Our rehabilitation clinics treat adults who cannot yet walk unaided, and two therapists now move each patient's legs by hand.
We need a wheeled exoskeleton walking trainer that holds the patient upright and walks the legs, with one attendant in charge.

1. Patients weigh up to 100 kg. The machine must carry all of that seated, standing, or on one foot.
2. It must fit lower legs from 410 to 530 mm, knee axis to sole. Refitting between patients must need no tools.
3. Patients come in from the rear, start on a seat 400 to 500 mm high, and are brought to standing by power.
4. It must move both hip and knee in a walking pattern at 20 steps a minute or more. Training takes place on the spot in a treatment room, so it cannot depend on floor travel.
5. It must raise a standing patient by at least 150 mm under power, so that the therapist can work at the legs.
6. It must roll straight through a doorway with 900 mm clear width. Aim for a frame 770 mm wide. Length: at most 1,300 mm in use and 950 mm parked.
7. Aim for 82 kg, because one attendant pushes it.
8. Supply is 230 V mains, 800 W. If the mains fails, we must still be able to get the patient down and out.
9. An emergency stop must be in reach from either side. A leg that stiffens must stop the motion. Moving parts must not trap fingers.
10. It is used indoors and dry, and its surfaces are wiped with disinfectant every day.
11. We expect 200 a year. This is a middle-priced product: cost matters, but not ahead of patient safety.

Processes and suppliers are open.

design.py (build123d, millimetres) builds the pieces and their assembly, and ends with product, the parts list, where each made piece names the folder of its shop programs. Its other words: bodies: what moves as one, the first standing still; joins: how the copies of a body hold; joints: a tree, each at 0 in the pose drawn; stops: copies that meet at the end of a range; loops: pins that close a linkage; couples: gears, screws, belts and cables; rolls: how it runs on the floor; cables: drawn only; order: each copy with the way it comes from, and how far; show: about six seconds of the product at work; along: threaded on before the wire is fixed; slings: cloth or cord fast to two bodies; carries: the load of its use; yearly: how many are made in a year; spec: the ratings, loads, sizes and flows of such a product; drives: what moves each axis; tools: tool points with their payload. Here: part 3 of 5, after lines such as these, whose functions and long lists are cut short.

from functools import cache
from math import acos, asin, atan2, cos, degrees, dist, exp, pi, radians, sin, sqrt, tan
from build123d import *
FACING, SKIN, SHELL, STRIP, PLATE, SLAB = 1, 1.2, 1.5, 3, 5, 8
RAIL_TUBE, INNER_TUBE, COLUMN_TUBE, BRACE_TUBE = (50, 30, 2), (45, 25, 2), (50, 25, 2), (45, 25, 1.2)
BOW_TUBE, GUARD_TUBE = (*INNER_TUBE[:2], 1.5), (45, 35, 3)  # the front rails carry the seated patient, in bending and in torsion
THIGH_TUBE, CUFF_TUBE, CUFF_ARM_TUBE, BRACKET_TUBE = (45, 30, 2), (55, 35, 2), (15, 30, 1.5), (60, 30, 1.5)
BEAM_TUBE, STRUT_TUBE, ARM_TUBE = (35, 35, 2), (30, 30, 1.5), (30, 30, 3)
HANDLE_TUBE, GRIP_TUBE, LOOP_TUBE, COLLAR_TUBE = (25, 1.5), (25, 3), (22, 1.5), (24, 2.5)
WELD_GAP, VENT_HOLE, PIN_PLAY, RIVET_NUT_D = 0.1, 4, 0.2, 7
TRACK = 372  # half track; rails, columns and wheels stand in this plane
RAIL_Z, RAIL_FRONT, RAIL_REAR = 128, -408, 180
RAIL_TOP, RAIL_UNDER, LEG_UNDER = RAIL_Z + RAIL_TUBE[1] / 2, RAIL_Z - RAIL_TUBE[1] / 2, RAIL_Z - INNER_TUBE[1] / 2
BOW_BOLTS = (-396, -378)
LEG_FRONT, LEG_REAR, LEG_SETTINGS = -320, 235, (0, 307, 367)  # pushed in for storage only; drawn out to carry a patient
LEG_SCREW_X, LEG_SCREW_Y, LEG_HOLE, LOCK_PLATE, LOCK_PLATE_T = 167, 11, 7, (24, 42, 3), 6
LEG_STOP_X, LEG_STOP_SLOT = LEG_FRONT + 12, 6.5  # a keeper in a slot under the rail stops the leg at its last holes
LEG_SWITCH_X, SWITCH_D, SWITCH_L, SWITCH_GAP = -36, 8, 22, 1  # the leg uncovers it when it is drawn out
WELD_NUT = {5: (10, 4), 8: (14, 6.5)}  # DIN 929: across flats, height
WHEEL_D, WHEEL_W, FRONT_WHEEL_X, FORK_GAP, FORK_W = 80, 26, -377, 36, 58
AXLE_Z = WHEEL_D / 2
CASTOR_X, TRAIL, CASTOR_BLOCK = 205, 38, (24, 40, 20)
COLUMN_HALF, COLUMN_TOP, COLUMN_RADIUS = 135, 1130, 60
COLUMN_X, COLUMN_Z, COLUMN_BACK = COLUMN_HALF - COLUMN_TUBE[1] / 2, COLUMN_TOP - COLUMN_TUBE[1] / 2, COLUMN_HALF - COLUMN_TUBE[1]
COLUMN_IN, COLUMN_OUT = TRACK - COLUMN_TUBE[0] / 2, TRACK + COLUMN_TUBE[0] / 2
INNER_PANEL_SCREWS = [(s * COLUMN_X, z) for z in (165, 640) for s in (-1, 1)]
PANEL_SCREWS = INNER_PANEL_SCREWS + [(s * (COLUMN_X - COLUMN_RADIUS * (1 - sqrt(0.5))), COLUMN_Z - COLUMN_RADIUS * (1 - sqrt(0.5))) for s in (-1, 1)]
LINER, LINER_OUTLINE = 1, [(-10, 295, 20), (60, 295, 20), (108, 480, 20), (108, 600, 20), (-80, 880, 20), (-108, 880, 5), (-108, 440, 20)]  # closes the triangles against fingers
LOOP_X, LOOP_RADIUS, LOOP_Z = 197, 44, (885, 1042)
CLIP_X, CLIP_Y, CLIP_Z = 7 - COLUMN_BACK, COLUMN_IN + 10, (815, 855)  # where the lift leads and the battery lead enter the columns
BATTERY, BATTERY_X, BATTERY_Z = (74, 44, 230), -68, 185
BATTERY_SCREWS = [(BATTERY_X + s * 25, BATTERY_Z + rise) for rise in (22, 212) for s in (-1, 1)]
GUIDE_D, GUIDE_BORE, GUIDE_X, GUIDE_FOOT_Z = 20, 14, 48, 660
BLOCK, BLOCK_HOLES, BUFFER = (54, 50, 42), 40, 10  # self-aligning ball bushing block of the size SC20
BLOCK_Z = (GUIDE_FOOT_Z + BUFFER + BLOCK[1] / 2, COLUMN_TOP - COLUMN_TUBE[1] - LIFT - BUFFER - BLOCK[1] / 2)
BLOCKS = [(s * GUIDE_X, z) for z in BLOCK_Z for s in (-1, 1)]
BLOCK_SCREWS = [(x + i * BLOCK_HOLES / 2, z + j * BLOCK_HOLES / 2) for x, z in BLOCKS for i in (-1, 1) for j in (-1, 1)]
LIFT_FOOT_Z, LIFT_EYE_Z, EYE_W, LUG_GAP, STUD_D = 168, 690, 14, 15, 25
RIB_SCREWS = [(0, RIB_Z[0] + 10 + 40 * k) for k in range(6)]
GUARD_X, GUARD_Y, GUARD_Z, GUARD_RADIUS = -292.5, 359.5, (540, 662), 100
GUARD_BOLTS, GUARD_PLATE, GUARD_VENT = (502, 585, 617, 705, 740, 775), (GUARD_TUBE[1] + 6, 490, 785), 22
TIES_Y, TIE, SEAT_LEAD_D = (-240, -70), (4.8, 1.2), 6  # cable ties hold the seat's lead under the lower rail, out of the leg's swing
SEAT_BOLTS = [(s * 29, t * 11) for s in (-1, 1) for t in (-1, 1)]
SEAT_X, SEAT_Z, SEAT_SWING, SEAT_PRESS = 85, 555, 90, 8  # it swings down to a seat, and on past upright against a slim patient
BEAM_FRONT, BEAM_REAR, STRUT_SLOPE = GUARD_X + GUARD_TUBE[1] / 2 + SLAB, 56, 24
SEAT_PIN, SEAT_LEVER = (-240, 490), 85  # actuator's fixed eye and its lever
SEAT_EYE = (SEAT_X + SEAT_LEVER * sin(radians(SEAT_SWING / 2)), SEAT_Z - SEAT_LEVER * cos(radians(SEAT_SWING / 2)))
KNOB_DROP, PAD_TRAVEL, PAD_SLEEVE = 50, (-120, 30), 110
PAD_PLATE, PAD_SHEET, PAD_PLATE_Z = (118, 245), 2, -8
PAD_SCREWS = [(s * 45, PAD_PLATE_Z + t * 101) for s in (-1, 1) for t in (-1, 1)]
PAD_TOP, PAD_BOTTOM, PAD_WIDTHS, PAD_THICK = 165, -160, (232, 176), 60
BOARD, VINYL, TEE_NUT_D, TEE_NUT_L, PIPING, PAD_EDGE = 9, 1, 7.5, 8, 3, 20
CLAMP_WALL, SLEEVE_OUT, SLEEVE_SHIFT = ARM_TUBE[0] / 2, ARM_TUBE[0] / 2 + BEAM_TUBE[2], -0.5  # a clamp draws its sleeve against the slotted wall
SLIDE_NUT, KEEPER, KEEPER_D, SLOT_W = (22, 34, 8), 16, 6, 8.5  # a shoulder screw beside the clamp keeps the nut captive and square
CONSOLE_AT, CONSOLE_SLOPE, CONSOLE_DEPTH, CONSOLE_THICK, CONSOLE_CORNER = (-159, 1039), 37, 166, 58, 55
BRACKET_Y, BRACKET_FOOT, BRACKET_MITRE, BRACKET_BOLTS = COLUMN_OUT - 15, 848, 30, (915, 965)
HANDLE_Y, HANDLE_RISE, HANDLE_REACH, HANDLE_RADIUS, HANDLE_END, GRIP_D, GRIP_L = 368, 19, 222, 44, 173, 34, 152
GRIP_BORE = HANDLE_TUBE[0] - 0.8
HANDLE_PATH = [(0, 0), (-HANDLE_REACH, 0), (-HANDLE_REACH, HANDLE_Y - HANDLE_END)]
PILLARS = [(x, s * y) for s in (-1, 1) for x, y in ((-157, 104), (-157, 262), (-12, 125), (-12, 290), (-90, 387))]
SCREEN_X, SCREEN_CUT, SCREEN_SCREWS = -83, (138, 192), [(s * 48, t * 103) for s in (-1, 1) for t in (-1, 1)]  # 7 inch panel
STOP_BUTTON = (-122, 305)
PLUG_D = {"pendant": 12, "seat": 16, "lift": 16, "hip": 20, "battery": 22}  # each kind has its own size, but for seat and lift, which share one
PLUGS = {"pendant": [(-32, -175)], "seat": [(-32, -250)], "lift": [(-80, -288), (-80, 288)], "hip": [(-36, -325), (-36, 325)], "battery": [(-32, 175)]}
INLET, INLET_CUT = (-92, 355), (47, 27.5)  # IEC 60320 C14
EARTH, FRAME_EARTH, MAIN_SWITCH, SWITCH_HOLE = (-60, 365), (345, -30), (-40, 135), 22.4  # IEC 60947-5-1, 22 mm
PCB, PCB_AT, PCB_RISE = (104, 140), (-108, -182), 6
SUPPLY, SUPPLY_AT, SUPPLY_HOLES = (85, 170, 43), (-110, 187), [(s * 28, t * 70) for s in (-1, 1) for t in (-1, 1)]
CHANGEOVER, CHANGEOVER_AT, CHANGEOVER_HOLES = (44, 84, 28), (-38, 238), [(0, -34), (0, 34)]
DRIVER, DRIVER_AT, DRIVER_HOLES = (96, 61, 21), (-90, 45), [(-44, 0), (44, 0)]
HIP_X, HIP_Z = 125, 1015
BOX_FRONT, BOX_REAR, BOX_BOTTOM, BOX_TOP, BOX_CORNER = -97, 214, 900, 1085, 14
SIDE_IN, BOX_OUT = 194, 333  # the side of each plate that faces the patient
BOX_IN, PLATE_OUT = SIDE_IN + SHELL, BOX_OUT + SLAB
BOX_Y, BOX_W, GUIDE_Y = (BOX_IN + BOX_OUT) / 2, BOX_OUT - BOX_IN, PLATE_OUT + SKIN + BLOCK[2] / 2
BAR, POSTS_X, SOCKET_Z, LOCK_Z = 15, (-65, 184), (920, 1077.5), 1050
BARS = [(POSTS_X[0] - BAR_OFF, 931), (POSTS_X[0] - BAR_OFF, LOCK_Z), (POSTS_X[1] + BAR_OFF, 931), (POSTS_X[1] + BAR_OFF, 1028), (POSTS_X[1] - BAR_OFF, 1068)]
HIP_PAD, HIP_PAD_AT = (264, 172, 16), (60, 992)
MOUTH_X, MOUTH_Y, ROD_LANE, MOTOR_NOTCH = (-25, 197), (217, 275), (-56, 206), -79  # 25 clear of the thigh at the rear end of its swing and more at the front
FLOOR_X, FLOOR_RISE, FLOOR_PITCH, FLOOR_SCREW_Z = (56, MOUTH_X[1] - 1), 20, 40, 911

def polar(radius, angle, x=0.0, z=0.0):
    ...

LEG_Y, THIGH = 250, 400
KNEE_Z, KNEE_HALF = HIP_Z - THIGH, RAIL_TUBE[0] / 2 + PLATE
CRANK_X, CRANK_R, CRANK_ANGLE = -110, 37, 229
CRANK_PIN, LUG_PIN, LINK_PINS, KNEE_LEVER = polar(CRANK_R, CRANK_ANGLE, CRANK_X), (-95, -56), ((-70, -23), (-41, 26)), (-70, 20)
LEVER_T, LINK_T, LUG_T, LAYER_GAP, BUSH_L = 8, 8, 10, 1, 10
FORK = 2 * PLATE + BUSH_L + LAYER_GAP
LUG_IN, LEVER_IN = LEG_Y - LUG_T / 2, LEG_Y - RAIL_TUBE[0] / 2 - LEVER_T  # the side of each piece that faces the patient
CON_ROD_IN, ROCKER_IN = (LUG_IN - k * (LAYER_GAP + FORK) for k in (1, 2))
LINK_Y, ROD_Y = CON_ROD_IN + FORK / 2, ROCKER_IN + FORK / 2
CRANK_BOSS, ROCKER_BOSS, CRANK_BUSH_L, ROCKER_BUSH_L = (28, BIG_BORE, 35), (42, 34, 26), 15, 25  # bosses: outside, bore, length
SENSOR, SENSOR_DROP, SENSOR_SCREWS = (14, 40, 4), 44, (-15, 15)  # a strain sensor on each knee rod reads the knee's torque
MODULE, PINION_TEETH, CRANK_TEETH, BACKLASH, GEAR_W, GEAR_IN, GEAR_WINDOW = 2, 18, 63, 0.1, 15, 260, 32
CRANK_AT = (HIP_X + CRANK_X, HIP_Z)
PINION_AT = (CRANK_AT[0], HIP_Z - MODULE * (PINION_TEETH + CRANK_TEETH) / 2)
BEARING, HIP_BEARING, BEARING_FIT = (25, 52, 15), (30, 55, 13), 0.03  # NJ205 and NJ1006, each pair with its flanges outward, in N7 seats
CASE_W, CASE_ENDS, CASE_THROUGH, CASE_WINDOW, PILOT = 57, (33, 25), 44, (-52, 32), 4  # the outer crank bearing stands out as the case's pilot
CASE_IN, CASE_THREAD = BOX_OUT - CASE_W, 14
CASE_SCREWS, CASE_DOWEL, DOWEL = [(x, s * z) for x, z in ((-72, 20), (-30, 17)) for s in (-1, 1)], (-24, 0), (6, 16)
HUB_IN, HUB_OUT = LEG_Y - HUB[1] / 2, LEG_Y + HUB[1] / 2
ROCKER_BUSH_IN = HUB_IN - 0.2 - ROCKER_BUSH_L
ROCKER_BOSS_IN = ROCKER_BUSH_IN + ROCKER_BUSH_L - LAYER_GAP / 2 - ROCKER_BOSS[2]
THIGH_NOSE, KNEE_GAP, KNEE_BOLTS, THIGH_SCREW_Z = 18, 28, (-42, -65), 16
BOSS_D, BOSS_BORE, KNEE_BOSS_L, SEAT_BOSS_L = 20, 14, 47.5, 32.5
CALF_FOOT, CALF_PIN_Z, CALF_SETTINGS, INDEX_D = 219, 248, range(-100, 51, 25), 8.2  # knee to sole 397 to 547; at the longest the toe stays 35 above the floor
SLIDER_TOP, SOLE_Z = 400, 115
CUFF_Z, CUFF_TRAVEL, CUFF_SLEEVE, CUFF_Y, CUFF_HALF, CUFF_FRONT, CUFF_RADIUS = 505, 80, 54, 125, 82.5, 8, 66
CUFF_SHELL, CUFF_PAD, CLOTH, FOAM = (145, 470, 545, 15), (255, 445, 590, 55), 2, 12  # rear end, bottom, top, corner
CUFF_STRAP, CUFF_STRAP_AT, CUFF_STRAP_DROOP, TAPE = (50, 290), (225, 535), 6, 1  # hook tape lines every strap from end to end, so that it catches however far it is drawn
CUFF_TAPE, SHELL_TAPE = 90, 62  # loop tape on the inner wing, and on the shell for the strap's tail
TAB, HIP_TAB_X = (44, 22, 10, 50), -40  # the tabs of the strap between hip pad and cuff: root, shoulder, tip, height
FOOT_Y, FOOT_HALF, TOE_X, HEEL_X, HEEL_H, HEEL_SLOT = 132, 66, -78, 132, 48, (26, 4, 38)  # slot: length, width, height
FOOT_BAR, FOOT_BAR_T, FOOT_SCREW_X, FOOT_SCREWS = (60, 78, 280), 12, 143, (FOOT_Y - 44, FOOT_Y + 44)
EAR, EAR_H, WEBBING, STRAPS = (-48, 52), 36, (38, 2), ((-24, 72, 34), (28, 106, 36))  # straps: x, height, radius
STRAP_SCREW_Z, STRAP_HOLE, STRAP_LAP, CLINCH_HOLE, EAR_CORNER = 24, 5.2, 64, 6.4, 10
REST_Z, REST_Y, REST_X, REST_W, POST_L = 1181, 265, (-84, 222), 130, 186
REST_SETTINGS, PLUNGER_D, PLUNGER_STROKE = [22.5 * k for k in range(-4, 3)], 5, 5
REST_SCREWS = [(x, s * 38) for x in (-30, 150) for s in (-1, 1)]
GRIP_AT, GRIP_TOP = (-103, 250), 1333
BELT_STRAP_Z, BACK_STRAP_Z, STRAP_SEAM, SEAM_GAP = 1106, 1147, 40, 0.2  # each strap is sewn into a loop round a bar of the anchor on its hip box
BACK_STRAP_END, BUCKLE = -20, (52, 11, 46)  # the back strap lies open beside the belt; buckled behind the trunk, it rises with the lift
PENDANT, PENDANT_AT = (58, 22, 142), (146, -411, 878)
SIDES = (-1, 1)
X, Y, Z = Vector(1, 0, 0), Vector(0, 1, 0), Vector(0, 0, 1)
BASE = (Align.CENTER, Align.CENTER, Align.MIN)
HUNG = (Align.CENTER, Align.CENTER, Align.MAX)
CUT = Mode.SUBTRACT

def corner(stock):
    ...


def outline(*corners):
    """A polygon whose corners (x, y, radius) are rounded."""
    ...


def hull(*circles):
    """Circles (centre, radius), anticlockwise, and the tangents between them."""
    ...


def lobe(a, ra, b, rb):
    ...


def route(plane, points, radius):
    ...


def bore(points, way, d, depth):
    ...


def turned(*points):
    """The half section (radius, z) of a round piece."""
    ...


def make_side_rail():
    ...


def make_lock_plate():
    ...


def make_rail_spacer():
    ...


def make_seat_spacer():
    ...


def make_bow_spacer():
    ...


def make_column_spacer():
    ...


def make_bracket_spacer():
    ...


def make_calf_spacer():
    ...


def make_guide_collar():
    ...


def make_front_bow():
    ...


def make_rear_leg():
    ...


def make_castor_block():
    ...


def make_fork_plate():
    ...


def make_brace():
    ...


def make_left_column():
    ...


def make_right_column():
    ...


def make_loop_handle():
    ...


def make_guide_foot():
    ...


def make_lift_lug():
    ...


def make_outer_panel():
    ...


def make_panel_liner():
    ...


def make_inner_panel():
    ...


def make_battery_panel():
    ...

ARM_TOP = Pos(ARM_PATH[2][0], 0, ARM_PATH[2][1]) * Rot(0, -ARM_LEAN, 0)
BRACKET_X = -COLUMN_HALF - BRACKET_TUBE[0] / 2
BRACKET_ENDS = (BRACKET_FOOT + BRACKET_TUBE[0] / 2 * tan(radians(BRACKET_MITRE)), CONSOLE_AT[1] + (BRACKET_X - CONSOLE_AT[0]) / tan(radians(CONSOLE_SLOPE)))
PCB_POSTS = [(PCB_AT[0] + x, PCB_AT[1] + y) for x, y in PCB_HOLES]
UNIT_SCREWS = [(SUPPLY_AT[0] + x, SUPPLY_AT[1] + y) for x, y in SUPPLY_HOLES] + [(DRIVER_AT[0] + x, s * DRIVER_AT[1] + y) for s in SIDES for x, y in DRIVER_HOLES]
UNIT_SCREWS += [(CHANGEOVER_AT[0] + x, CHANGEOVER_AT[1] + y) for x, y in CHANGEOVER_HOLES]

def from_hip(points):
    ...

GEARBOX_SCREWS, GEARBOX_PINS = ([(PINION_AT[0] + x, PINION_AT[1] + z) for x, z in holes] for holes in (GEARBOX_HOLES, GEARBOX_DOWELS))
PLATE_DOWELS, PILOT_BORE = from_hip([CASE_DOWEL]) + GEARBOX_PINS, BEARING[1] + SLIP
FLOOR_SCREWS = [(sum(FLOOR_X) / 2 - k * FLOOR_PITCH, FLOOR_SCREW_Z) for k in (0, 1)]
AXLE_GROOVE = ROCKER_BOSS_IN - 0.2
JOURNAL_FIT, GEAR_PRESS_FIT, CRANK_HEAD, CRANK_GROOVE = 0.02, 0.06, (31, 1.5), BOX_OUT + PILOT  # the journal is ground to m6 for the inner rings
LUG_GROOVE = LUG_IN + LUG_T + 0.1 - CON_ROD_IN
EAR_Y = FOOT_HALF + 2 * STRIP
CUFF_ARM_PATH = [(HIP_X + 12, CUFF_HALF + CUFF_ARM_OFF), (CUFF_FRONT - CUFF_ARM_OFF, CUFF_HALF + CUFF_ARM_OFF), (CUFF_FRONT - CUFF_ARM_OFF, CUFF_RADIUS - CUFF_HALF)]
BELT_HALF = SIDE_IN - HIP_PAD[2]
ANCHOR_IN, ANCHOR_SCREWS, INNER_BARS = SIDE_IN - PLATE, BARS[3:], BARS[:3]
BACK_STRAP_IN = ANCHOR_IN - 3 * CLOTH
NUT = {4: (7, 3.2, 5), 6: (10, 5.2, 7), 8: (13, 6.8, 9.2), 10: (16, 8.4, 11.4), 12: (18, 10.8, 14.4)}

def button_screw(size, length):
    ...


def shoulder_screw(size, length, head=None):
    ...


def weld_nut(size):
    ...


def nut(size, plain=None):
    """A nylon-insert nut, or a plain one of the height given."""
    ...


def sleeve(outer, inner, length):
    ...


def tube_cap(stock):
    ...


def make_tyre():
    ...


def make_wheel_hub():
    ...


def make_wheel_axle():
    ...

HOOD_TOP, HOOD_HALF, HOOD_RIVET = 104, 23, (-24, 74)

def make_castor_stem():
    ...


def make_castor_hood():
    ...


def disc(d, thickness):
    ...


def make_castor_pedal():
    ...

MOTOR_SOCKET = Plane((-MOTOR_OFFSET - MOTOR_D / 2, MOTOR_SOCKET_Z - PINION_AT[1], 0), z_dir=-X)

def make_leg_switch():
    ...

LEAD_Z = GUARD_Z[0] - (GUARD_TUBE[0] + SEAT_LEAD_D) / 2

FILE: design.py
def make_cable_tie():
    (width, thick), radius = TIE, corner(GUARD_TUBE)
    x, z = GUARD_TUBE[1] / 2 - radius, GUARD_TUBE[0] / 2 - radius
    circles = [((x, -z), radius), ((x, z), radius), ((-x, z), radius), ((-x, -z), radius), ((0, LEAD_Z - GUARD_Z[0]), SEAT_LEAD_D / 2)]
    with BuildPart() as piece:
        extrude(Plane.XZ * (hull(*[(at, r + thick) for at, r in circles]) - hull(*circles)), width / 2, both=True)
        with Locations((-x, 0, GUARD_TUBE[0] / 2)):
            Box(7, 8, 6, align=BASE)
            Box(thick, width, 36, align=BASE)
    return piece.part


def make_cord_grip():
    with BuildPart() as piece:
        with BuildSketch():
            Circle(5.5)
            add(outline((-7, -8), (-5, -8), (-5, 8), (-7, 8)))
            Circle(4.1, mode=CUT)
        extrude(amount=6, both=True)
    return piece.part


def make_star_knob():
    d, height, thread = 50, 38, BEAM_TUBE[0]
    with BuildPart() as piece:
        with BuildSketch(Plane.XY.offset(0.55 * height)):
            Circle(d / 2)
            with PolarLocations(0.6 * d, 7):
                Circle(0.17 * d, mode=CUT)
            fillet(vertices(), 0.06 * d)
        extrude(amount=0.45 * height)
        Cone(9, 0.26 * d, 0.55 * height, align=BASE)
        Cylinder(4, thread, align=HUNG)
    return piece.part


def make_plunger_body():
    with BuildPart() as piece:
        with BuildSketch():
            RegularPolygon(4, 6, major_radius=False)
        extrude(amount=12)
        Cylinder(4.6, 2, align=BASE)
        Cylinder(4, BAR, align=HUNG)
        bore([(0, 0, -BAR)], Z, PLUNGER_D + 0.05, BAR + 12)
    return piece.part


def make_plunger_pin():
    tip, radius = -BAR - PLUNGER_STROKE, PLUNGER_D / 2
    with BuildPart() as piece:
        revolve(turned((0, 27), (9, 27, 3), (9, 21), (5, 18), (5, 12), (radius, 12), (radius, tip + 0.5), (radius - 0.5, tip), (0, tip)))
    return piece.part


def make_cam_lever():
    with BuildPart() as piece:
        Cylinder(9, 5, align=BASE)
        with BuildSketch(Plane.YZ):
            add(lobe((0, 13), 9, (-22, 16), 3.5))
            add(lobe((-20, 16), 3.5, (-52, 9), 2.5))
        extrude(amount=6, both=True)
        Cylinder(4, 16, align=HUNG)
    return piece.part


def make_lock_pin():  # its locking balls are left off
    with BuildPart() as piece:
        revolve(turned((0, 20), (3, 20), (3, 17), (9, 17, 2), (9, 11), (5, 8), (7, 0), (4, 0), (4, -34), (3, -36), (0, -36)))
        with Locations(Pos(0, -17, 12) * Rot(0, 90, 0)):
            Torus(11, 1.2)
    return piece.part


def make_grip(length):
    with BuildPart() as piece:
        revolve(turned((0, 3), (GRIP_D / 2, 3, 4), (GRIP_D / 2, 3 - length, 2), (GRIP_BORE / 2, 3 - length), (GRIP_BORE / 2, 0), (0, 0)))
    return piece.part


def make_screen():
    with BuildPart() as piece:
        with BuildSketch():
            RectangleRounded(150, 218, 6)
        extrude(amount=6)
        chamfer(piece.edges().group_by(Axis.Z)[-1], 1.5)
        with BuildSketch():
            RectangleRounded(SCREEN_CUT[0] - 1, SCREEN_CUT[1] - 1, 2)
        extrude(amount=-26)
        with Locations((0, 0, 6)):
            Box(88, 156, 1, align=HUNG, mode=CUT)
        bore([(x, y, 0) for x, y in SCREEN_SCREWS], Z, 3, 5)
    return piece.part


def make_screen_glass():
    with BuildPart() as piece:
        Box(88, 156, 0.8, align=BASE)
    return piece.part


def make_stop_button():
    with BuildPart() as piece:
        revolve(turned((0, 26), (14, 26), (20, 22, 3), (20, 15), (10, 12), (10, 6), (15, 6), (15, 0), (11, 0), (11, -14), (10, -14), (10, -38), (0, -38)))
    return piece.part


def make_main_switch():
    with BuildPart() as piece:
        revolve(turned((0, 5), (9, 4), (9, 2), (13, 2), (13, 0), (11, 0), (11, -12), (9, -12), (9, -20), (0, -20)))
    return piece.part


def panel_socket(kind):
    r = PLUG_D[kind] / 2
    with BuildPart() as piece:
        revolve(turned((0, 9), (r, 9), (r, 2), (r + 1.5, 2), (r + 1.5, 0), (r, 0), (r, -8), (r - 3, -8), (r - 3, -12), (0, -12)))
    return piece.part


def socket_nut(kind):
    return sleeve(PLUG_D[kind] + 5, PLUG_D[kind], 3)


PLUG_L = 38


def plug(kind):
    r = PLUG_D[kind] / 2
    with BuildPart() as piece:
        revolve(turned((0, 9), (r, 9), (r, 2.5), (r + 1.2, 2.5), (r + 1.2, 12), (r - 0.5, 12), (r - 0.5, 28), (r - 2.5, 31), (r - 2.5, PLUG_L), (0, PLUG_L)))
    return piece.part


def make_inlet():
    with BuildPart() as piece:
        with BuildSketch():
            RectangleRounded(INLET_CUT[0] + 4, INLET_CUT[1] + 4, 2)
        extrude(amount=3)
        with BuildSketch():
            RectangleRounded(INLET_CUT[0] - 0.2, INLET_CUT[1] - 0.2, 1)
        extrude(amount=-26)
        with BuildSketch(Plane.XZ):
            for s in SIDES:
                add(outline((s * 23, -SKIN), (s * (INLET_CUT[0] / 2 + 0.5), -SKIN), (s * 23, -8)))
        extrude(amount=4, both=True)
        with Locations((-11, 0, 3)):
            Box(17, 24, 17, align=HUNG, mode=CUT)
        with Locations((14, 0, 3)):
            Box(10, 16, 3, align=BASE)
    return piece.part


def make_wall_plug():
    with BuildPart() as piece:
        revolve(turned((0, 0), (5, 0), (6, -18), (17, -30, 4), (17, -48), (0, -48)))
        with Locations((0, 9.5, -48), (0, -9.5, -48)):
            Cylinder(2.4, 19, align=HUNG)
    return piece.part


def make_mains_plug():
    with BuildPart() as piece:
        Box(17.04, 24.04, 17, align=HUNG)
        with BuildSketch():
            RectangleRounded(21, 28, 4)
        extrude(amount=34, taper=8)
    return piece.part


def cased_unit(size, holes):
    with BuildPart() as piece:
        Box(*size, align=BASE)
        fillet(piece.edges().filter_by(Axis.Z), 2)
        bore([(x, y, 0) for x, y in holes], Z, 4, 7)
    return piece.part


def make_battery():
    with BuildPart() as piece:
        Box(*BATTERY, align=(Align.CENTER, Align.MIN, Align.MIN))
        fillet(piece.edges().filter_by(Axis.Z), 3)
        bore([(x - BATTERY_X, 0, z - BATTERY_Z) for x, z in BATTERY_SCREWS], Y, 5, 9)
    return piece.part


def make_pendant():
    w, thick, length = PENDANT
    tube, reach = (-PENDANT_AT[1] - TRACK, LOOP_Z[0] - PENDANT_AT[2]), LOOP_TUBE[0] / 2
    with BuildPart() as piece:
        with BuildSketch(Plane.XZ):
            RectangleRounded(w, length, 7)
        extrude(amount=thick / 2, both=True)
        fillet(piece.faces().filter_by(Axis.Y).edges(), 2.5)
        with Locations((0, 0, -length / 2)):
            Cone(3.5, 5.5, CORD_GRIP, align=HUNG)
        with BuildSketch(Plane.YZ.offset(COLUMN_HALF + 7 - PENDANT_AT[0])):
            add(outline((thick / 2, tube[1] + reach - 1), (tube[0], tube[1] + reach - 1), (tube[0], tube[1] + reach + 2), (thick / 2, tube[1] + reach + 2)))
            with Locations(tube):
                Circle(reach + 2)
                Circle(reach, mode=CUT)
                Rectangle(2 * reach - 0.8, 2 * reach, align=(Align.CENTER, Align.MAX), mode=CUT)
        extrude(amount=10)
    return piece.part


COIL_PATH, COIL_RADIUS, COIL_R, CORD_D, CORD_GRIP = [(116, 532), (76, 296), (-8, 254)], 120, 7, 5, 28

def make_coiled_cord():  # one cord with the two grey cables at its ends, which carry it
    spine = route(Plane.XZ, COIL_PATH, COIL_RADIUS)
    steps = 4 * round(spine.length / 8.5)
    turns = [spine @ (k / steps) + (Y * cos(k * pi / 2) + Y.cross(spine % (k / steps)) * sin(k * pi / 2)) * COIL_R for k in range(steps + 1)]
    with BuildPart() as piece:
        with BuildLine() as helix:
            Spline(*turns)
        with BuildSketch(Plane(helix.line @ 0, z_dir=helix.line % 0)):
            Circle(CORD_D / 2)
        sweep(is_frenet=True)
    return piece.part


# Where the copies stand. Of a piece that both sides have, the left copies come first.
def aim(point, way, across=None):
    return Plane(origin=point, x_dir=across, z_dir=way).location


def both(x, y, z, turn=Location()):
    return [Pos(x, s * y, z) * turn for s in SIDES]


def facing(points, y, outward=1):
    """z points away from the middle plane (1) or toward it (-1), y upward."""
    return [aim((x, s * y, z), s * outward * Y, -s * outward * X) for s in SIDES for x, z in points]


def stacked(point, *ys):
    """Several on one axis, z away from the middle plane."""
    return [facing([point], y)[k] for k in (0, 1) for y in ys]


def flanking(x, y, z, half, turn):
    return [Pos(x, s * y + t * half, z) * turn for s in SIDES for t in SIDES]


def forked(middle):
    """The two plates of a fork of the linkage."""
    return [Pos(HIP_X, s * (middle + t * (FORK - PLATE) / 2), HIP_Z) * UPRIGHT for s in SIDES for t in SIDES]


def along(start, end, y):
    return Pos(start[0], y, start[1]) * Rot(0, -degrees(atan2(end[1] - start[1], end[0] - start[0])), 0)


UPRIGHT, FLIPPED, CROSSWISE = Rot(90, 0, 0), Rot(180, 0, 0), aim((0, 0, 0), X, Y)
HIP, KNEE = (HIP_X, HIP_Z), (HIP_X, KNEE_Z)
ROD_PINS, LINK_ENDS = from_hip([KNEE_LEVER, (KNEE_LEVER[0], KNEE_LEVER[1] - THIGH)]), from_hip(LINK_PINS)
CRANK_PIN_AT, LUG_PIN_AT = from_hip([CRANK_PIN, LUG_PIN])
CONSOLE = Pos(CONSOLE_AT[0], 0, CONSOLE_AT[1]) * Rot(0, CONSOLE_SLOPE, 0)
TRAY, TRAY_IN = CONSOLE * Pos(0, 0, -CONSOLE_THICK), CONSOLE * Pos(0, 0, SKIN - CONSOLE_THICK)
KNOB = Pos(SEAT_X, 0, SEAT_Z) * ARM_TOP * Pos(0, 0, -KNOB_DROP)
PAD = KNOB * aim((SLEEVE_SHIFT - BEAM_TUBE[0] / 2 - PAD_SHEET, 0, 0), -X, -Y)
RESTS = both(0, REST_Y, REST_Z + SLAB)
LUG_Y, GEAR_Y, CLIP_PLAY = (LUG_GAP + PLATE) / 2, GEAR_IN + GEAR_W / 2, 0.05
PINION_TURN = Rot(0, 0, 90 + 180 / PINION_TEETH - (CRANK_ANGLE - 270) * CRANK_TEETH / PINION_TEETH)
BEARINGS = stacked(CRANK_AT, CASE_IN, CRANK_GROOVE - BEARING[2])
HIP_BEARINGS = stacked(HIP, HUB_IN, HUB_OUT - HIP_BEARING[2])
GEARMOTORS = both(PINION_AT[0], BOX_OUT - CASE_W / 2, PINION_AT[1], UPRIGHT)
FRONT_WHEELS, REAR_WHEELS = both(FRONT_WHEEL_X, TRACK, AXLE_Z, UPRIGHT), both(CASTOR_X - TRAIL, TRACK, AXLE_Z, UPRIGHT)
SOCKETS = {kind: [TRAY * Pos(x, y) * FLIPPED for x, y in points] for kind, points in PLUGS.items()}
STOPS = [CONSOLE * Pos(STOP_BUTTON[0], s * STOP_BUTTON[1]) for s in SIDES]
HANDLES = [CONSOLE * Pos(-STRIP, s * HANDLE_Y, HANDLE_RISE) * Rot(90 + 90 * s, 0, 0) for s in SIDES]
WALL_PLUG = (-235, 405, 520)
SEAT_ACTUATOR = along(SEAT_PIN, SEAT_EYE, 0)
WASHER, TOOTHED_WASHER = 1.6, 0.8
PLUNGERS = [aim((BARS[1][0] - BAR / 2, s * BOX_Y, LOCK_Z), -X) for s in SIDES]
CUFF_ARMS = [Pos(0, s * CUFF_Y, CUFF_Z) * Rot(90 - 90 * s, 0, 0) for s in SIDES]
SEAT_WASHERS = [aim((GUARD_X - GUARD_TUBE[1] / 2, y, z + rise), -X) for z in GUARD_Z for y, rise in SEAT_BOLTS]
EARS = [aim((x, s * FOOT_Y + t * EAR_Y, SOLE_Z + STRAP_SCREW_Z), t * Y) for s in SIDES for t in SIDES for x, _, _ in STRAPS]
EARTH_STUDS = [TRAY * Pos(*EARTH), CONSOLE * CROSSWISE * Pos(*FRAME_EARTH) * FLIPPED]
EARTH_WASHERS = [at * Pos(0, 0, sheet) for at, sheet in zip(EARTH_STUDS, (SKIN, STRIP))]
CUFF_STRAPS = both(CUFF_STRAP_AT[0], CUFF_Y + CUFF_HALF - SHELL + TAPE + WEBBING[1] / 2, CUFF_STRAP_AT[1], UPRIGHT * Rot(0, 0, CUFF_STRAP_DROOP))
THIGH_SCREWS = [aim((HIP_X - THIGH_TUBE[1] / 2, s * LEG_Y, KNEE_Z + THIGH_SCREW_Z), -X) for s in SIDES]
SENSORS = facing([(ROD_PINS[0][0], ROD_PINS[0][1] - SENSOR_DROP)], ROD_Y + LINK_T / 2)
KNEE_SHIM = 2
BACK_STRAPS = [Pos(0, 0, BACK_STRAP_Z) * Rot(90 - 90 * s, 0, 0) for s in SIDES]
BUCKLES = [at * Pos(BACK_STRAP_END, BACK_STRAP_IN + CLOTH / 2) for at in BACK_STRAPS]
CUFF_TAB_AT = polar(CUFF_RADIUS - SHELL - CLOTH, 135, CUFF_FRONT + CUFF_RADIUS, CUFF_Y + CUFF_HALF - CUFF_RADIUS)
HIP_TABS = [Pos(HIP_TAB_X, s * BELT_HALF, HIP_PAD_AT[1] - HIP_PAD[1] / 2) * Rot(0, 0, 45 * s) * Rot(-90, 0, 0) for s in SIDES]
CUFF_TABS = [Pos(CUFF_TAB_AT[0], s * CUFF_TAB_AT[1], CUFF_PAD[2]) * Rot(0, 0, 45 * s) * UPRIGHT for s in SIDES]


def on_ear(strap, outer):
    return [Pos(strap[0], s * FOOT_Y, SOLE_Z) * Rot(0, 0, 90 - 90 * s * outer) for s in SIDES]


def inside_tray(*kinds):
    return [TRAY_IN * Pos(x, y) for kind in kinds for x, y in PLUGS[kind]]


PLACES = {
    "Side rail": both(0, TRACK, RAIL_Z),
    "Lock plate": both(LEG_SCREW_X, TRACK, RAIL_TOP),
    "Switch weld nut": both(LEG_SWITCH_X, TRACK, RAIL_TOP),
    "Leg switch": both(LEG_SWITCH_X, TRACK, RAIL_Z + INNER_TUBE[1] / 2 + SWITCH_GAP),
    "Leg switch nut": both(LEG_SWITCH_X, TRACK, RAIL_TOP + WELD_NUT[SWITCH_D][1]),
    "Rail spacer": [Pos(-COLUMN_X, s * GUARD_Y, z) * CROSSWISE for s in SIDES for z in GUARD_BOLTS],
    "Seat spacer": [Pos(GUARD_X, y, z + rise) * CROSSWISE for z in GUARD_Z for y, rise in SEAT_BOLTS],
    "Bow spacer": facing([(x, RAIL_Z) for x in BOW_BOLTS], TRACK),
    "Column spacer": [Pos(-COLUMN_X, s * BRACKET_Y, z) * CROSSWISE for s in SIDES for z in BRACKET_BOLTS],
    "Bracket spacer": [Pos(BRACKET_X, s * BRACKET_Y, z) * CROSSWISE for s in SIDES for z in BRACKET_BOLTS],
    "Calf spacer": facing([(HIP_X, KNEE_Z + z) for z in KNEE_BOLTS], LEG_Y),
    "Guide collar": [Pos(t * GUIDE_X, s * GUIDE_Y, COLUMN_Z) for s in SIDES for t in SIDES],
    "Outer rivet nut": facing(PANEL_SCREWS, COLUMN_OUT, -1),
    "Inner rivet nut": facing(INNER_PANEL_SCREWS, COLUMN_IN),
    "Left column": [Pos(0, -TRACK, 0)],
    "Right column": [Pos(0, TRACK, 0)],
    "Brace": both(0, TRACK, 0),
    "Loop handle": both(0, TRACK, 0),
    "Fork plate": flanking(FRONT_WHEEL_X, TRACK, AXLE_Z, (FORK_GAP + STRIP) / 2, UPRIGHT),
    "Guide foot": [Pos(0, s * GUIDE_Y, GUIDE_FOOT_Z) * Rot(0, 0, turn) for s in SIDES for turn in (180, 0)],
    "Lift lug": flanking(0, TRACK, LIFT_FOOT_Z, LUG_Y, UPRIGHT),
    "Front bow": [Pos(0, 0, RAIL_Z)],
    "Bow bolt": facing([(x, RAIL_Z) for x in BOW_BOLTS], COLUMN_OUT),
    "Bow nut": facing([(x, RAIL_Z) for x in BOW_BOLTS], COLUMN_IN, -1),
    "Front tyre": FRONT_WHEELS,
    "Front hub": FRONT_WHEELS,
    "Front axle": FRONT_WHEELS,
    "Axle bolt": facing([(FRONT_WHEEL_X, AXLE_Z)], TRACK + FORK_GAP / 2 + STRIP),
    "Axle nut": facing([(FRONT_WHEEL_X, AXLE_Z)], TRACK - FORK_GAP / 2 - STRIP, -1),
    "Rear leg": both(0, TRACK, RAIL_Z),
    "Castor block": both(CASTOR_X, TRACK, LEG_UNDER + 2),
    "Leg weld nut": both(LEG_STOP_X, TRACK, LEG_UNDER + INNER_TUBE[2]),
    "Leg keeper": both(LEG_STOP_X, TRACK, LEG_UNDER + INNER_TUBE[2] - KEEPER_D, FLIPPED),
    "Leg cap": both(LEG_REAR, TRACK, RAIL_Z, CROSSWISE),
    "Leg screw": flanking(LEG_SCREW_X, TRACK, RAIL_TOP + LOCK_PLATE_T, LEG_SCREW_Y, Location()),
    "Castor stem": both(CASTOR_X, TRACK, 0),
    "Castor hood": both(CASTOR_X, TRACK, 0),
    "Castor pedal": both(CASTOR_X, TRACK, 0),
    "Castor cap": [aim((CASTOR_X - TRAIL, s * TRACK + t * HOOD_HALF, AXLE_Z), t * Y) for s in SIDES for t in SIDES],
    "Castor rivet": [aim((CASTOR_X + HOOD_RIVET[0], s * TRACK + t * HOOD_HALF, HOOD_RIVET[1]), t * Y) for s in SIDES for t in SIDES],
    "Castor tyre": REAR_WHEELS,
    "Castor hub": REAR_WHEELS,
    "Outer panel": both(0, COLUMN_OUT + FACING / 2, 0, UPRIGHT),
    "Panel liner": both(0, COLUMN_OUT - LINER / 2, 0, UPRIGHT),
    "Panel screw": facing(PANEL_SCREWS, COLUMN_OUT + FACING),
    "Inner panel": [Pos(0, SKIN / 2 - COLUMN_IN, 0) * UPRIGHT],
    "Battery panel": [Pos(0, COLUMN_IN - SKIN / 2, 0) * UPRIGHT],
    "Inner panel screw": facing(INNER_PANEL_SCREWS, COLUMN_IN - SKIN, -1),
    "Battery": [Pos(BATTERY_X, COLUMN_IN, BATTERY_Z)],
    "Battery screw": [aim((x, COLUMN_IN - SKIN, z), -Y) for x, z in BATTERY_SCREWS],
    "Cord grip": [*both(CLIP_X, CLIP_Y, CLIP_Z[0], UPRIGHT), Pos(CLIP_X, CLIP_Y, CLIP_Z[1]) * UPRIGHT],
    "Front rail": [Pos(0, 0, z) for z in GUARD_Z],
    "Rail plate": both(-COLUMN_HALF - PLATE, GUARD_Y, 0, CROSSWISE),
    "Rail bolt": [aim((-COLUMN_HALF - PLATE, s * GUARD_Y, z), -X) for s in SIDES for z in GUARD_BOLTS],
    "Rail nut": [aim((-COLUMN_BACK, s * GUARD_Y, z), X) for s in SIDES for z in GUARD_BOLTS],
    "Cable tie": [Pos(GUARD_X, y, GUARD_Z[0]) for y in TIES_Y],
    # seat
    "Seat plate": [Pos(BEAM_FRONT - SLAB, 0, 0) * CROSSWISE],
    "Seat washer": SEAT_WASHERS,
    "Seat bolt": [at * Pos(0, 0, WASHER) for at in SEAT_WASHERS],
    "Seat beam": [Pos(0, 0, SEAT_Z)],
    "Seat strut": [Pos(BEAM_FRONT, 0, GUARD_Z[1]) * Rot(0, STRUT_SLOPE, 0)],
    "Seat cheek": both(SEAT_X, (BEAM_TUBE[0] + PLATE) / 2, SEAT_Z, UPRIGHT),
    "Seat lug": both(SEAT_PIN[0], LUG_Y, SEAT_PIN[1], UPRIGHT),
    "Seat arm": [Pos(SEAT_X, 0, SEAT_Z)],
    "Seat lever": both(SEAT_X, LUG_Y, SEAT_Z, UPRIGHT),
    "Seat boss": [Pos(SEAT_X, 0, SEAT_Z) * UPRIGHT],
    "Seat bush": facing([(SEAT_X, SEAT_Z)], SEAT_BOSS_L / 2),
    "Seat pivot": [aim((SEAT_X, -BEAM_TUBE[0] / 2 - PLATE, SEAT_Z), -Y)],
    "Seat pivot nut": [aim((SEAT_X, BEAM_TUBE[0] / 2 + PLATE, SEAT_Z), Y)],
    "Seat actuator case": [SEAT_ACTUATOR],
    "Seat actuator rod": [SEAT_ACTUATOR],
    "Seat release": [SEAT_ACTUATOR],
    "Seat eye pin": [aim((x, -LUG_GAP / 2 - PLATE, z), -Y) for x, z in (SEAT_PIN, SEAT_EYE)],
    "Seat eye nut": [aim((x, LUG_GAP / 2 + PLATE, z), Y) for x, z in (SEAT_PIN, SEAT_EYE)],
    "Arm cap": [KNOB * Pos(0, 0, KNOB_DROP)],
    "Pad sleeve": [KNOB * Pos(SLEEVE_SHIFT, 0, 0)],
    "Pad nut": [KNOB * aim((CLAMP_WALL - ARM_TUBE[2], 0, 0), X, -Y)],
    "Pad keeper": [KNOB * aim((CLAMP_WALL - ARM_TUBE[2] + KEEPER_D, 0, -KEEPER), X)],
    "Pad knob": [KNOB * aim((SLEEVE_OUT, 0, 0), X)],
    "Pad plate": [PAD * Pos(0, 0, -PAD_SHEET)],
    "Pad board": [PAD],
    "Pad foam": [PAD],
    "Pad cover": [PAD],
    "Pad piping": [PAD * Pos(0, 0, z) for z in (0, PAD_THICK - PAD_EDGE - PIPING)],
    "Pad tee nut": [PAD * Pos(x, y, BOARD) for x, y in PAD_SCREWS],
    "Pad screw": [PAD * Pos(x, y, -PAD_SHEET) * FLIPPED for x, y in PAD_SCREWS],
    # console
    "Console top": [CONSOLE],
    "Console band": [TRAY_IN],
    "Console back": [CONSOLE * CROSSWISE],
    "Console pillar": [TRAY_IN * Pos(x, y) for x, y in PILLARS],
    "Console bracket": both(BRACKET_X, BRACKET_Y, 0),
    "Bracket cap": both(BRACKET_X, BRACKET_Y, BRACKET_ENDS[0], Rot(0, BRACKET_MITRE, 0)),
    "Bracket bolt": [aim((-COLUMN_HALF - BRACKET_TUBE[0], s * BRACKET_Y, z), -X) for s in SIDES for z in BRACKET_BOLTS],
    "Bracket nut": [aim((-COLUMN_BACK, s * BRACKET_Y, z), X) for s in SIDES for z in BRACKET_BOLTS],
    "Push handle": HANDLES,
    "Push grip": [at * aim((*HANDLE_PATH[2], 0), Y) for at in HANDLES],
    "Console tray": [TRAY],
    "Tray screw": [TRAY * Pos(x, y) * FLIPPED for x, y in PILLARS],
    "Touchscreen": [CONSOLE * Pos(SCREEN_X, 0)],
    "Screen glass": [CONSOLE * Pos(SCREEN_X, 0, 5)],
    "Screen screw": [CONSOLE * Pos(SCREEN_X + x, y, -FACING) * FLIPPED for x, y in SCREEN_SCREWS],
    "Stop button": STOPS,
    "Main switch": [TRAY * Pos(*MAIN_SWITCH) * FLIPPED],
    "Switch nut": [*[at * Pos(0, 0, -FACING) * FLIPPED for at in STOPS], TRAY_IN * Pos(*MAIN_SWITCH)],
    "Panel socket": SOCKETS["lift"],
    "Seat socket": SOCKETS["seat"],
    "Hip socket": SOCKETS["hip"],
    "Pendant socket": SOCKETS["pendant"],
    "Battery socket": SOCKETS["battery"],
    "Socket nut": inside_tray("lift", "seat"),
    "Hip socket nut": inside_tray("hip"),
    "Pendant socket nut": inside_tray("pendant"),
    "Battery socket nut": inside_tray("battery"),
    "Plug": SOCKETS["lift"],
    "Seat plug": SOCKETS["seat"],
    "Hip plug": SOCKETS["hip"],
    "Pendant plug": SOCKETS["pendant"],
    "Battery plug": SOCKETS["battery"],
    "Mains inlet": [TRAY * Pos(*INLET) * FLIPPED],
    "Mains plug": [TRAY * Pos(*INLET) * FLIPPED * Pos(-11, 0, 3)],
    "Wall plug": [Pos(*WALL_PLUG)],
    "Earth stud": EARTH_STUDS,
    "Earth washer": EARTH_WASHERS,
    "Earth nut": [at * Pos(0, 0, TOOTHED_WASHER) for at in EARTH_WASHERS],
    "Earth lock nut": [at * Pos(0, 0, TOOTHED_WASHER + NUT[4][1]) for at in EARTH_WASHERS],
    "Power supply": [TRAY_IN * Pos(*SUPPLY_AT)],
    "Changeover": [TRAY_IN * Pos(*CHANGEOVER_AT)],
    "Hip driver": [TRAY_IN * Pos(DRIVER_AT[0], s * DRIVER_AT[1]) for s in SIDES],
    "Unit screw": [TRAY * Pos(x, y) * FLIPPED for x, y in UNIT_SCREWS],
    "Board standoff": [TRAY * Pos(x, y) for x, y in PCB_POSTS],
    "Control board": [TRAY * Pos(*PCB_AT, PCB_RISE)],
    "Board screw": [TRAY * Pos(x, y, PCB_RISE + 1.6) for x, y in PCB_POSTS],
    "Pendant": [Pos(*PENDANT_AT)],
    "Pendant key": [Pos(*PENDANT_AT) * aim((s * 12, -PENDANT[1] / 2, 52 - 16.5 * k), -Y) for s in SIDES for k in range(5)],
    "Coiled cord": [Pos(0, PENDANT_AT[1], 0)],
    # lift
    "Lift actuator case": both(0, TRACK, LIFT_FOOT_Z, Rot(0, -90, 0)),
    "Lift actuator rod": both(0, TRACK, LIFT_FOOT_Z, Rot(0, -90, 0)),
    "Lift foot bolt": facing([(0, LIFT_FOOT_Z)], TRACK + LUG_GAP / 2 + PLATE),
    "Lift foot nut": facing([(0, LIFT_FOOT_Z)], TRACK - LUG_GAP / 2 - PLATE, -1),
    "Lift stud": facing([(0, LIFT_EYE_Z)], PLATE_OUT),
    "Lift stud screw": facing([(0, LIFT_EYE_Z)], BOX_OUT, -1),
    "Lift eye pin": facing([(0, LIFT_EYE_Z)], TRACK + 8),
    "Guide shaft": [Pos(t * GUIDE_X, s * GUIDE_Y, GUIDE_FOOT_Z) for s in SIDES for t in SIDES],
    "Guide cap": [Pos(t * GUIDE_X, s * GUIDE_Y, COLUMN_TOP) for s in SIDES for t in SIDES],
    "Guide screw": [Pos(t * GUIDE_X, s * GUIDE_Y, GUIDE_FOOT_Z - PLATE) * FLIPPED for s in SIDES for t in SIDES],
    "Lift skirt": both(0, PLATE_OUT + SKIN / 2, 0, UPRIGHT),
    "Guide block": facing(BLOCKS, PLATE_OUT + SKIN),
    "Block screw": facing(BLOCK_SCREWS, PLATE_OUT + SKIN + BLOCK[2]),
    "Lift rib": facing([(0, 0)], PLATE_OUT + SKIN),
    "Rib screw": facing(RIB_SCREWS, PLATE_OUT + SKIN + BLOCK[2]),
    "Lift buffer": [Pos(t * GUIDE_X, s * GUIDE_Y, z) for s in SIDES for z in (GUIDE_FOOT_Z, BLOCK_Z[1] + BLOCK[1] / 2) for t in SIDES],
    # hip box
    "Hip plate": both(0, BOX_OUT + SLAB / 2, 0, UPRIGHT),
    "Box side": both(0, SIDE_IN + SHELL / 2, 0, UPRIGHT),
    "Left wrap": [Pos(0, -BOX_Y, 0)],
    "Right wrap": [Pos(0, BOX_Y, 0)],
    "Box bar": [Pos(x, s * BOX_Y, z) for s in SIDES for x, z in BARS],
    "Rest socket": [Pos(x, s * BOX_Y, 0) for s in SIDES for x in POSTS_X],
    "Post liner": [Pos(x, s * BOX_Y, SOCKET_Z[1]) for s in SIDES for x in POSTS_X],
    "Outer bar screw": facing(BARS, PLATE_OUT),
    "Inner bar screw": facing(INNER_BARS, SIDE_IN, -1),
    "Left anchor": [Pos(0, -ANCHOR_IN - PLATE / 2, 0) * UPRIGHT],
    "Right anchor": [Pos(0, ANCHOR_IN + PLATE / 2, 0) * UPRIGHT],
    "Anchor screw": facing(ANCHOR_SCREWS, ANCHOR_IN, -1),
    "Box floor": [Pos(sum(FLOOR_X) / 2, s * BOX_OUT, BOX_BOTTOM) * Rot(0, 0, 90 - 90 * s) for s in SIDES],
    "Floor screw": facing(FLOOR_SCREWS, BOX_OUT - SKIN, -1),
    "Front bellows": both(HIP_X - THIGH_TUBE[1] / 2, sum(MOUTH_Y) / 2, BOX_BOTTOM, Rot(0, 0, 180)),
    "Rear bellows": both(HIP_X + THIGH_TUBE[1] / 2, LEG_Y, BOX_BOTTOM),
    "Plunger body": PLUNGERS,
    "Plunger pin": PLUNGERS,
    "Hip foam": facing([HIP_PAD_AT], SIDE_IN, -1),
    "Hip cover": facing([HIP_PAD_AT], SIDE_IN, -1),
    "Hip tab": HIP_TABS,
    "Trunk belt": [Location()],
    "Belt pad": [Location()],
    "Belt strap": [Pos(0, 0, BELT_STRAP_Z) * Rot(90 - 90 * s, 0, 0) for s in SIDES],
    "Back strap": BACK_STRAPS,
    "Buckle plug": BUCKLES[:1],
    "Buckle socket": BUCKLES[1:],
    # hip drive
    "Plate dowel": facing(PLATE_DOWELS, PLATE_OUT, -1),
    "Gear case": [aim((HIP_X, s * BOX_OUT, HIP_Z), -s * Y, X) for s in SIDES],
    "Case screw": facing(from_hip(CASE_SCREWS) + [HIP], PLATE_OUT),
    "Bearing outer ring": BEARINGS,
    "Bearing inner ring": BEARINGS,
    "Hip cap": facing([CRANK_AT], PLATE_OUT),
    "Gearmotor": GEARMOTORS,
    "Gearbox screw": facing(GEARBOX_SCREWS, PLATE_OUT),
    "Motor plug": [at * MOTOR_SOCKET.location for at in GEARMOTORS],
    "Gearbox shaft": [Pos(PINION_AT[0], s * GEAR_Y, PINION_AT[1]) * UPRIGHT * PINION_TURN * Rot(0, 90 + 90 * s, 0) for s in SIDES],
    "Hip pinion": both(PINION_AT[0], GEAR_Y, PINION_AT[1], UPRIGHT * PINION_TURN),
    "Pinion clip": facing([PINION_AT], GEAR_IN - CLIP_PLAY, -1),
    "Crank gear": both(CRANK_AT[0], GEAR_Y, HIP_Z, UPRIGHT * Rot(0, 0, CRANK_ANGLE)),
    "Crank shaft": facing([CRANK_AT], 0),
    "Crank spacer": facing([CRANK_AT], GEAR_IN + GEAR_W),
    "Crank clip": facing([CRANK_AT], CRANK_GROOVE + CLIP_PLAY),
    "Crank pin": facing([CRANK_PIN_AT], GEAR_IN, -1),
    "Con rod": forked(LINK_Y),
    "Crank boss": facing([CRANK_PIN_AT], CON_ROD_IN + CRANK_BOSS[2] / 2),
    "Crank bush": stacked(CRANK_PIN_AT, CON_ROD_IN, CON_ROD_IN + CRANK_BOSS[2] - CRANK_BUSH_L),
    "Knee link": [along(*LINK_ENDS, s * LINK_Y) * UPRIGHT * Rot(0, 0, -90) for s in SIDES],
    "Link bush": facing(LINK_ENDS, LINK_Y - BUSH_L / 2),
    "Link pin": facing(LINK_ENDS[:1], CON_ROD_IN),
    "Lug pin": facing([LUG_PIN_AT], CON_ROD_IN),
    "Lug bush": facing([LUG_PIN_AT], LUG_IN - LAYER_GAP / 2),
    "Lug clip": facing([LUG_PIN_AT], CON_ROD_IN + LUG_GROOVE + CLIP_PLAY),
    # thigh and knee
    "Hip shaft": facing([HIP], 0),
    "Hip clip": facing([HIP], AXLE_GROOVE - CLIP_PLAY, -1),
    "Hub outer ring": HIP_BEARINGS,
    "Hub inner ring": HIP_BEARINGS,
    "Hub spacer": facing([HIP], HUB_IN + HIP_BEARING[2]),
    "Thigh hub": facing([HIP], LEG_Y),
    "Thigh": both(HIP_X, LEG_Y, HIP_Z),
    "Thigh lug": both(HIP_X, LEG_Y, HIP_Z, UPRIGHT),
    "Thigh rivet nut": [at * FLIPPED for at in THIGH_SCREWS],
    "Thigh screw": THIGH_SCREWS,
    "Knee boss": both(HIP_X, LEG_Y, KNEE_Z, UPRIGHT),
    "Knee bush": [aim((HIP_X, s * LEG_Y + t * KNEE_BOSS_L / 2, KNEE_Z), t * Y) for s in SIDES for t in SIDES],
    "Knee dome": both(HIP_X, LEG_Y, KNEE_Z),
    "Rocker": forked(ROD_Y),
    "Rocker boss": facing([HIP], ROCKER_BOSS_IN + ROCKER_BOSS[2] / 2),
    "Rocker bush": facing([HIP], ROCKER_BUSH_IN),
    "Rocker pin": facing(LINK_ENDS[1:], ROCKER_IN),
    "Knee rod": both(ROD_PINS[1][0], ROD_Y, ROD_PINS[1][1], UPRIGHT),
    "Upper rod bush": facing(ROD_PINS[:1], ROD_Y - BUSH_L / 2),
    "Upper rod pin": facing(ROD_PINS[:1], ROCKER_IN),
    "Knee sensor": SENSORS,
    "Sensor screw": [at * Pos(0, y, SENSOR[2]) for at in SENSORS for y in SENSOR_SCREWS],
    "Rod bush": facing(ROD_PINS[1:], ROD_Y - BUSH_L / 2),
    "Rod pin": facing(ROD_PINS[1:], LEVER_IN),
    "Rod nut": facing(ROD_PINS[1:], LEVER_IN + LEVER_T),
    # calf, cuff and foot
    "Calf": both(HIP_X, LEG_Y, 0),
    "Calf cap": both(HIP_X, LEG_Y, KNEE_Z - KNEE_GAP),
    "Knee plate": both(HIP_X, LEG_Y + KNEE_HALF - PLATE / 2, KNEE_Z, UPRIGHT),
    "Knee lever": both(HIP_X, LEVER_IN + LEVER_T / 2, KNEE_Z, UPRIGHT),
    "Knee pin": facing([KNEE], LEVER_IN, -1),
    "Knee shim": facing([KNEE], LEG_Y + KNEE_HALF),
    "Knee nut": facing([KNEE], LEG_Y + KNEE_HALF + KNEE_SHIM),
    "Calf bolt": facing([(HIP_X, KNEE_Z + z) for z in KNEE_BOLTS], LEG_Y + KNEE_HALF),
    "Cuff sleeve": both(HIP_X + SLEEVE_SHIFT, LEG_Y, CUFF_Z),
    "Cuff nut": both(HIP_X + CLAMP_WALL - RAIL_TUBE[2], LEG_Y, CUFF_Z, CROSSWISE),
    "Cuff keeper": both(HIP_X + CLAMP_WALL - RAIL_TUBE[2] + KEEPER_D, LEG_Y, CUFF_Z + KEEPER, CROSSWISE),
    "Cuff lever": both(HIP_X + SLEEVE_OUT, LEG_Y, CUFF_Z, CROSSWISE),
    "Cuff arm": CUFF_ARMS,

    "Cuff cap": [at * end for at in CUFF_ARMS for end in (aim((*CUFF_ARM_PATH[0], 0), X, Y), aim((*CUFF_ARM_PATH[2], 0), -Y, X))],
    "Cuff shell": both(0, CUFF_Y, 0),
    "Cuff wrap": both(0, CUFF_Y, 0),
    "Cuff pad": both(0, CUFF_Y, 0),
    "Cuff strap": CUFF_STRAPS,
    "Cuff hook tape": [at * Pos(0, -CUFF_STRAP[1] / 2, s * (WEBBING[1] + TAPE) / 2) for s, at in zip(SIDES, CUFF_STRAPS)],
    "Cuff loop tape": both(CUFF_SHELL[0] + 5 + CUFF_TAPE / 2, CUFF_Y - CUFF_HALF + SHELL - TAPE / 2, sum(CUFF_PAD[1:3]) / 2, UPRIGHT * Rot(0, 0, 90)),
    "Shell loop tape": both(CUFF_FRONT + CUFF_RADIUS + 2 + SHELL_TAPE / 2, CUFF_Y - CUFF_HALF - TAPE / 2, sum(CUFF_SHELL[1:3]) / 2, UPRIGHT * Rot(0, 0, 90)),
    "Cuff tab": CUFF_TABS,
    "Calf slider": both(HIP_X, LEG_Y, 0),
    "Calf pin": both(HIP_X + CLAMP_WALL, LEG_Y, CALF_PIN_Z, CROSSWISE),
    "Foot bar": [Pos(HIP_X, 0, SOLE_Z - FOOT_BAR_T / 2) * Rot(90 - 90 * s, 0, 0) for s in SIDES],
    "Footplate": both(0, FOOT_Y, SOLE_Z),
    "Heel rim": both(0, FOOT_Y, SOLE_Z + STRIP),
    "Foot screw": [Pos(FOOT_SCREW_X, s * y, SOLE_Z + STRIP) for s in SIDES for y in FOOT_SCREWS],
    "Toe strap": on_ear(STRAPS[0], 1),
    "Toe tab": on_ear(STRAPS[0], -1),
    "Instep strap": on_ear(STRAPS[1], 1),
    "Instep tab": on_ear(STRAPS[1], -1),
    "Toe hook tape": on_ear(STRAPS[0], 1),
    "Toe loop tape": on_ear(STRAPS[0], -1),
    "Instep hook tape": on_ear(STRAPS[1], 1),
    "Instep loop tape": on_ear(STRAPS[1], -1),
    "Strap nut": [at * Pos(0, 0, -STRIP) * FLIPPED for at in EARS],
    "Strap washer": [at * Pos(0, 0, WEBBING[1]) for at in EARS],
    "Strap screw": [at * Pos(0, 0, WEBBING[1] + 1) for at in EARS],
    # forearm rests
    "Rest plate": [Pos(0, s * REST_Y, REST_Z + SLAB / 2) * Rot(90 - 90 * s, 0, 0) for s in SIDES],
    "Index post": both(POSTS_X[0], BOX_Y, REST_Z),
    "Rest post": both(POSTS_X[1], BOX_Y, REST_Z),
    "Grip tube": both(*GRIP_AT, REST_Z + SLAB),
    "Upright grip": both(*GRIP_AT, GRIP_TOP - 3),
    "Rest board": RESTS,
    "Rest foam": RESTS,
    "Rest cover": RESTS,
    "Rest piping": [at * Pos(0, y, 0) for at in RESTS for y in (-REST_W - PIPING / 2, 0)],
    "Rest tee nut": [at * Pos(x, y, BOARD) for at in RESTS for x, y in REST_SCREWS],
    "Rest screw": [at * Pos(x, y, -SLAB) * FLIPPED for at in RESTS for x, y in REST_SCREWS],
}


def copies(name, piece):
    return [at * piece for at in PLACES[name]]


if __name__ == "__main__":
    assembly = Compound(children=[
        *copies("Side rail", make_side_rail()),  # Side rail
        *copies("Lock plate", make_lock_plate()),  # Lock plate
        *copies("Switch weld nut", weld_nut(SWITCH_D)),  # Switch weld nut
        *copies("Leg switch", make_leg_switch()),  # Leg switch
        *copies("Leg switch nut", nut(SWITCH_D, 4)),  # Leg switch nut
        *copies("Rail spacer", make_rail_spacer()),  # Rail spacer
        *copies("Seat spacer", make_seat_spacer()),  # Seat spacer
        *copies("Bow spacer", make_bow_spacer()),  # Bow spacer
        *copies("Column spacer", make_column_spacer()),  # Column spacer
        *copies("Bracket spacer", make_bracket_spacer()),  # Bracket spacer
        *copies("Calf spacer", make_calf_spacer()),  # Calf spacer
        *copies("Guide collar", make_guide_collar()),  # Guide collar
        *copies("Outer rivet nut", sleeve(RIVET_NUT_D, 5, 10)),  # Outer rivet nut
        *copies("Inner rivet nut", sleeve(RIVET_NUT_D, 5, 10)),  # Inner rivet nut
        *copies("Left column", make_left_column()),  # Left column
        *copies("Right column", make_right_column()),  # Right column
        *copies("Brace", make_brace()),  # Brace
        *copies("Loop handle", make_loop_handle()),  # Loop handle
        *copies("Fork plate", make_fork_plate()),  # Fork plate
        *copies("Guide foot", make_guide_foot()),  # Guide foot
        *copies("Lift lug", make_lift_lug()),  # Lift lug
        *copies("Front bow", make_front_bow()),  # Front bow
        *copies("Bow bolt", button_screw(6, 60)),  # Bow bolt
        *copies("Bow nut", nut(6)),  # Bow nut
        *copies("Front tyre", make_tyre()),  # Front tyre
        *copies("Front hub", make_wheel_hub()),  # Front hub
        *copies("Front axle", make_wheel_axle()),  # Front axle
        *copies("Axle bolt", button_screw(8, 55)),  # Axle bolt
        *copies("Axle nut", nut(8)),  # Axle nut
        *copies("Rear leg", make_rear_leg()),  # Rear leg
        *copies("Castor block", make_castor_block()),  # Castor block
        *copies("Leg weld nut", weld_nut(5)),  # Leg weld nut
        *copies("Leg keeper", shoulder_screw(KEEPER_D, KEEPER_D)),  # Leg keeper
        *copies("Leg cap", tube_cap(INNER_TUBE)),  # Leg cap
        *copies("Leg screw", button_screw(6, 12)),  # Leg screw
        *copies("Castor stem", make_castor_stem()),  # Castor stem
        *copies("Castor hood", make_castor_hood()),  # Castor hood
        *copies("Castor pedal", make_castor_pedal()),  # Castor pedal
        *copies("Castor cap", disc(36, 1.5)),  # Castor cap
        *copies("Castor rivet", disc(13, 1.5)),  # Castor rivet
        *copies("Castor tyre", make_tyre()),  # Castor tyre
        *copies("Castor hub", make_wheel_hub()),  # Castor hub
        *copies("Outer panel", make_outer_panel()),  # Outer panel
        *copies("Panel liner", make_panel_liner()),  # Panel liner
        *copies("Panel screw", button_screw(5, 8)),  # Panel screw
        *copies("Inner panel", make_inner_panel()),  # Inner panel
        *copies("Battery panel", make_battery_panel()),  # Battery panel
        *copies("Inner panel screw", button_screw(5, 8)),  # Inner panel screw
        *copies("Battery", make_battery()),  # Battery
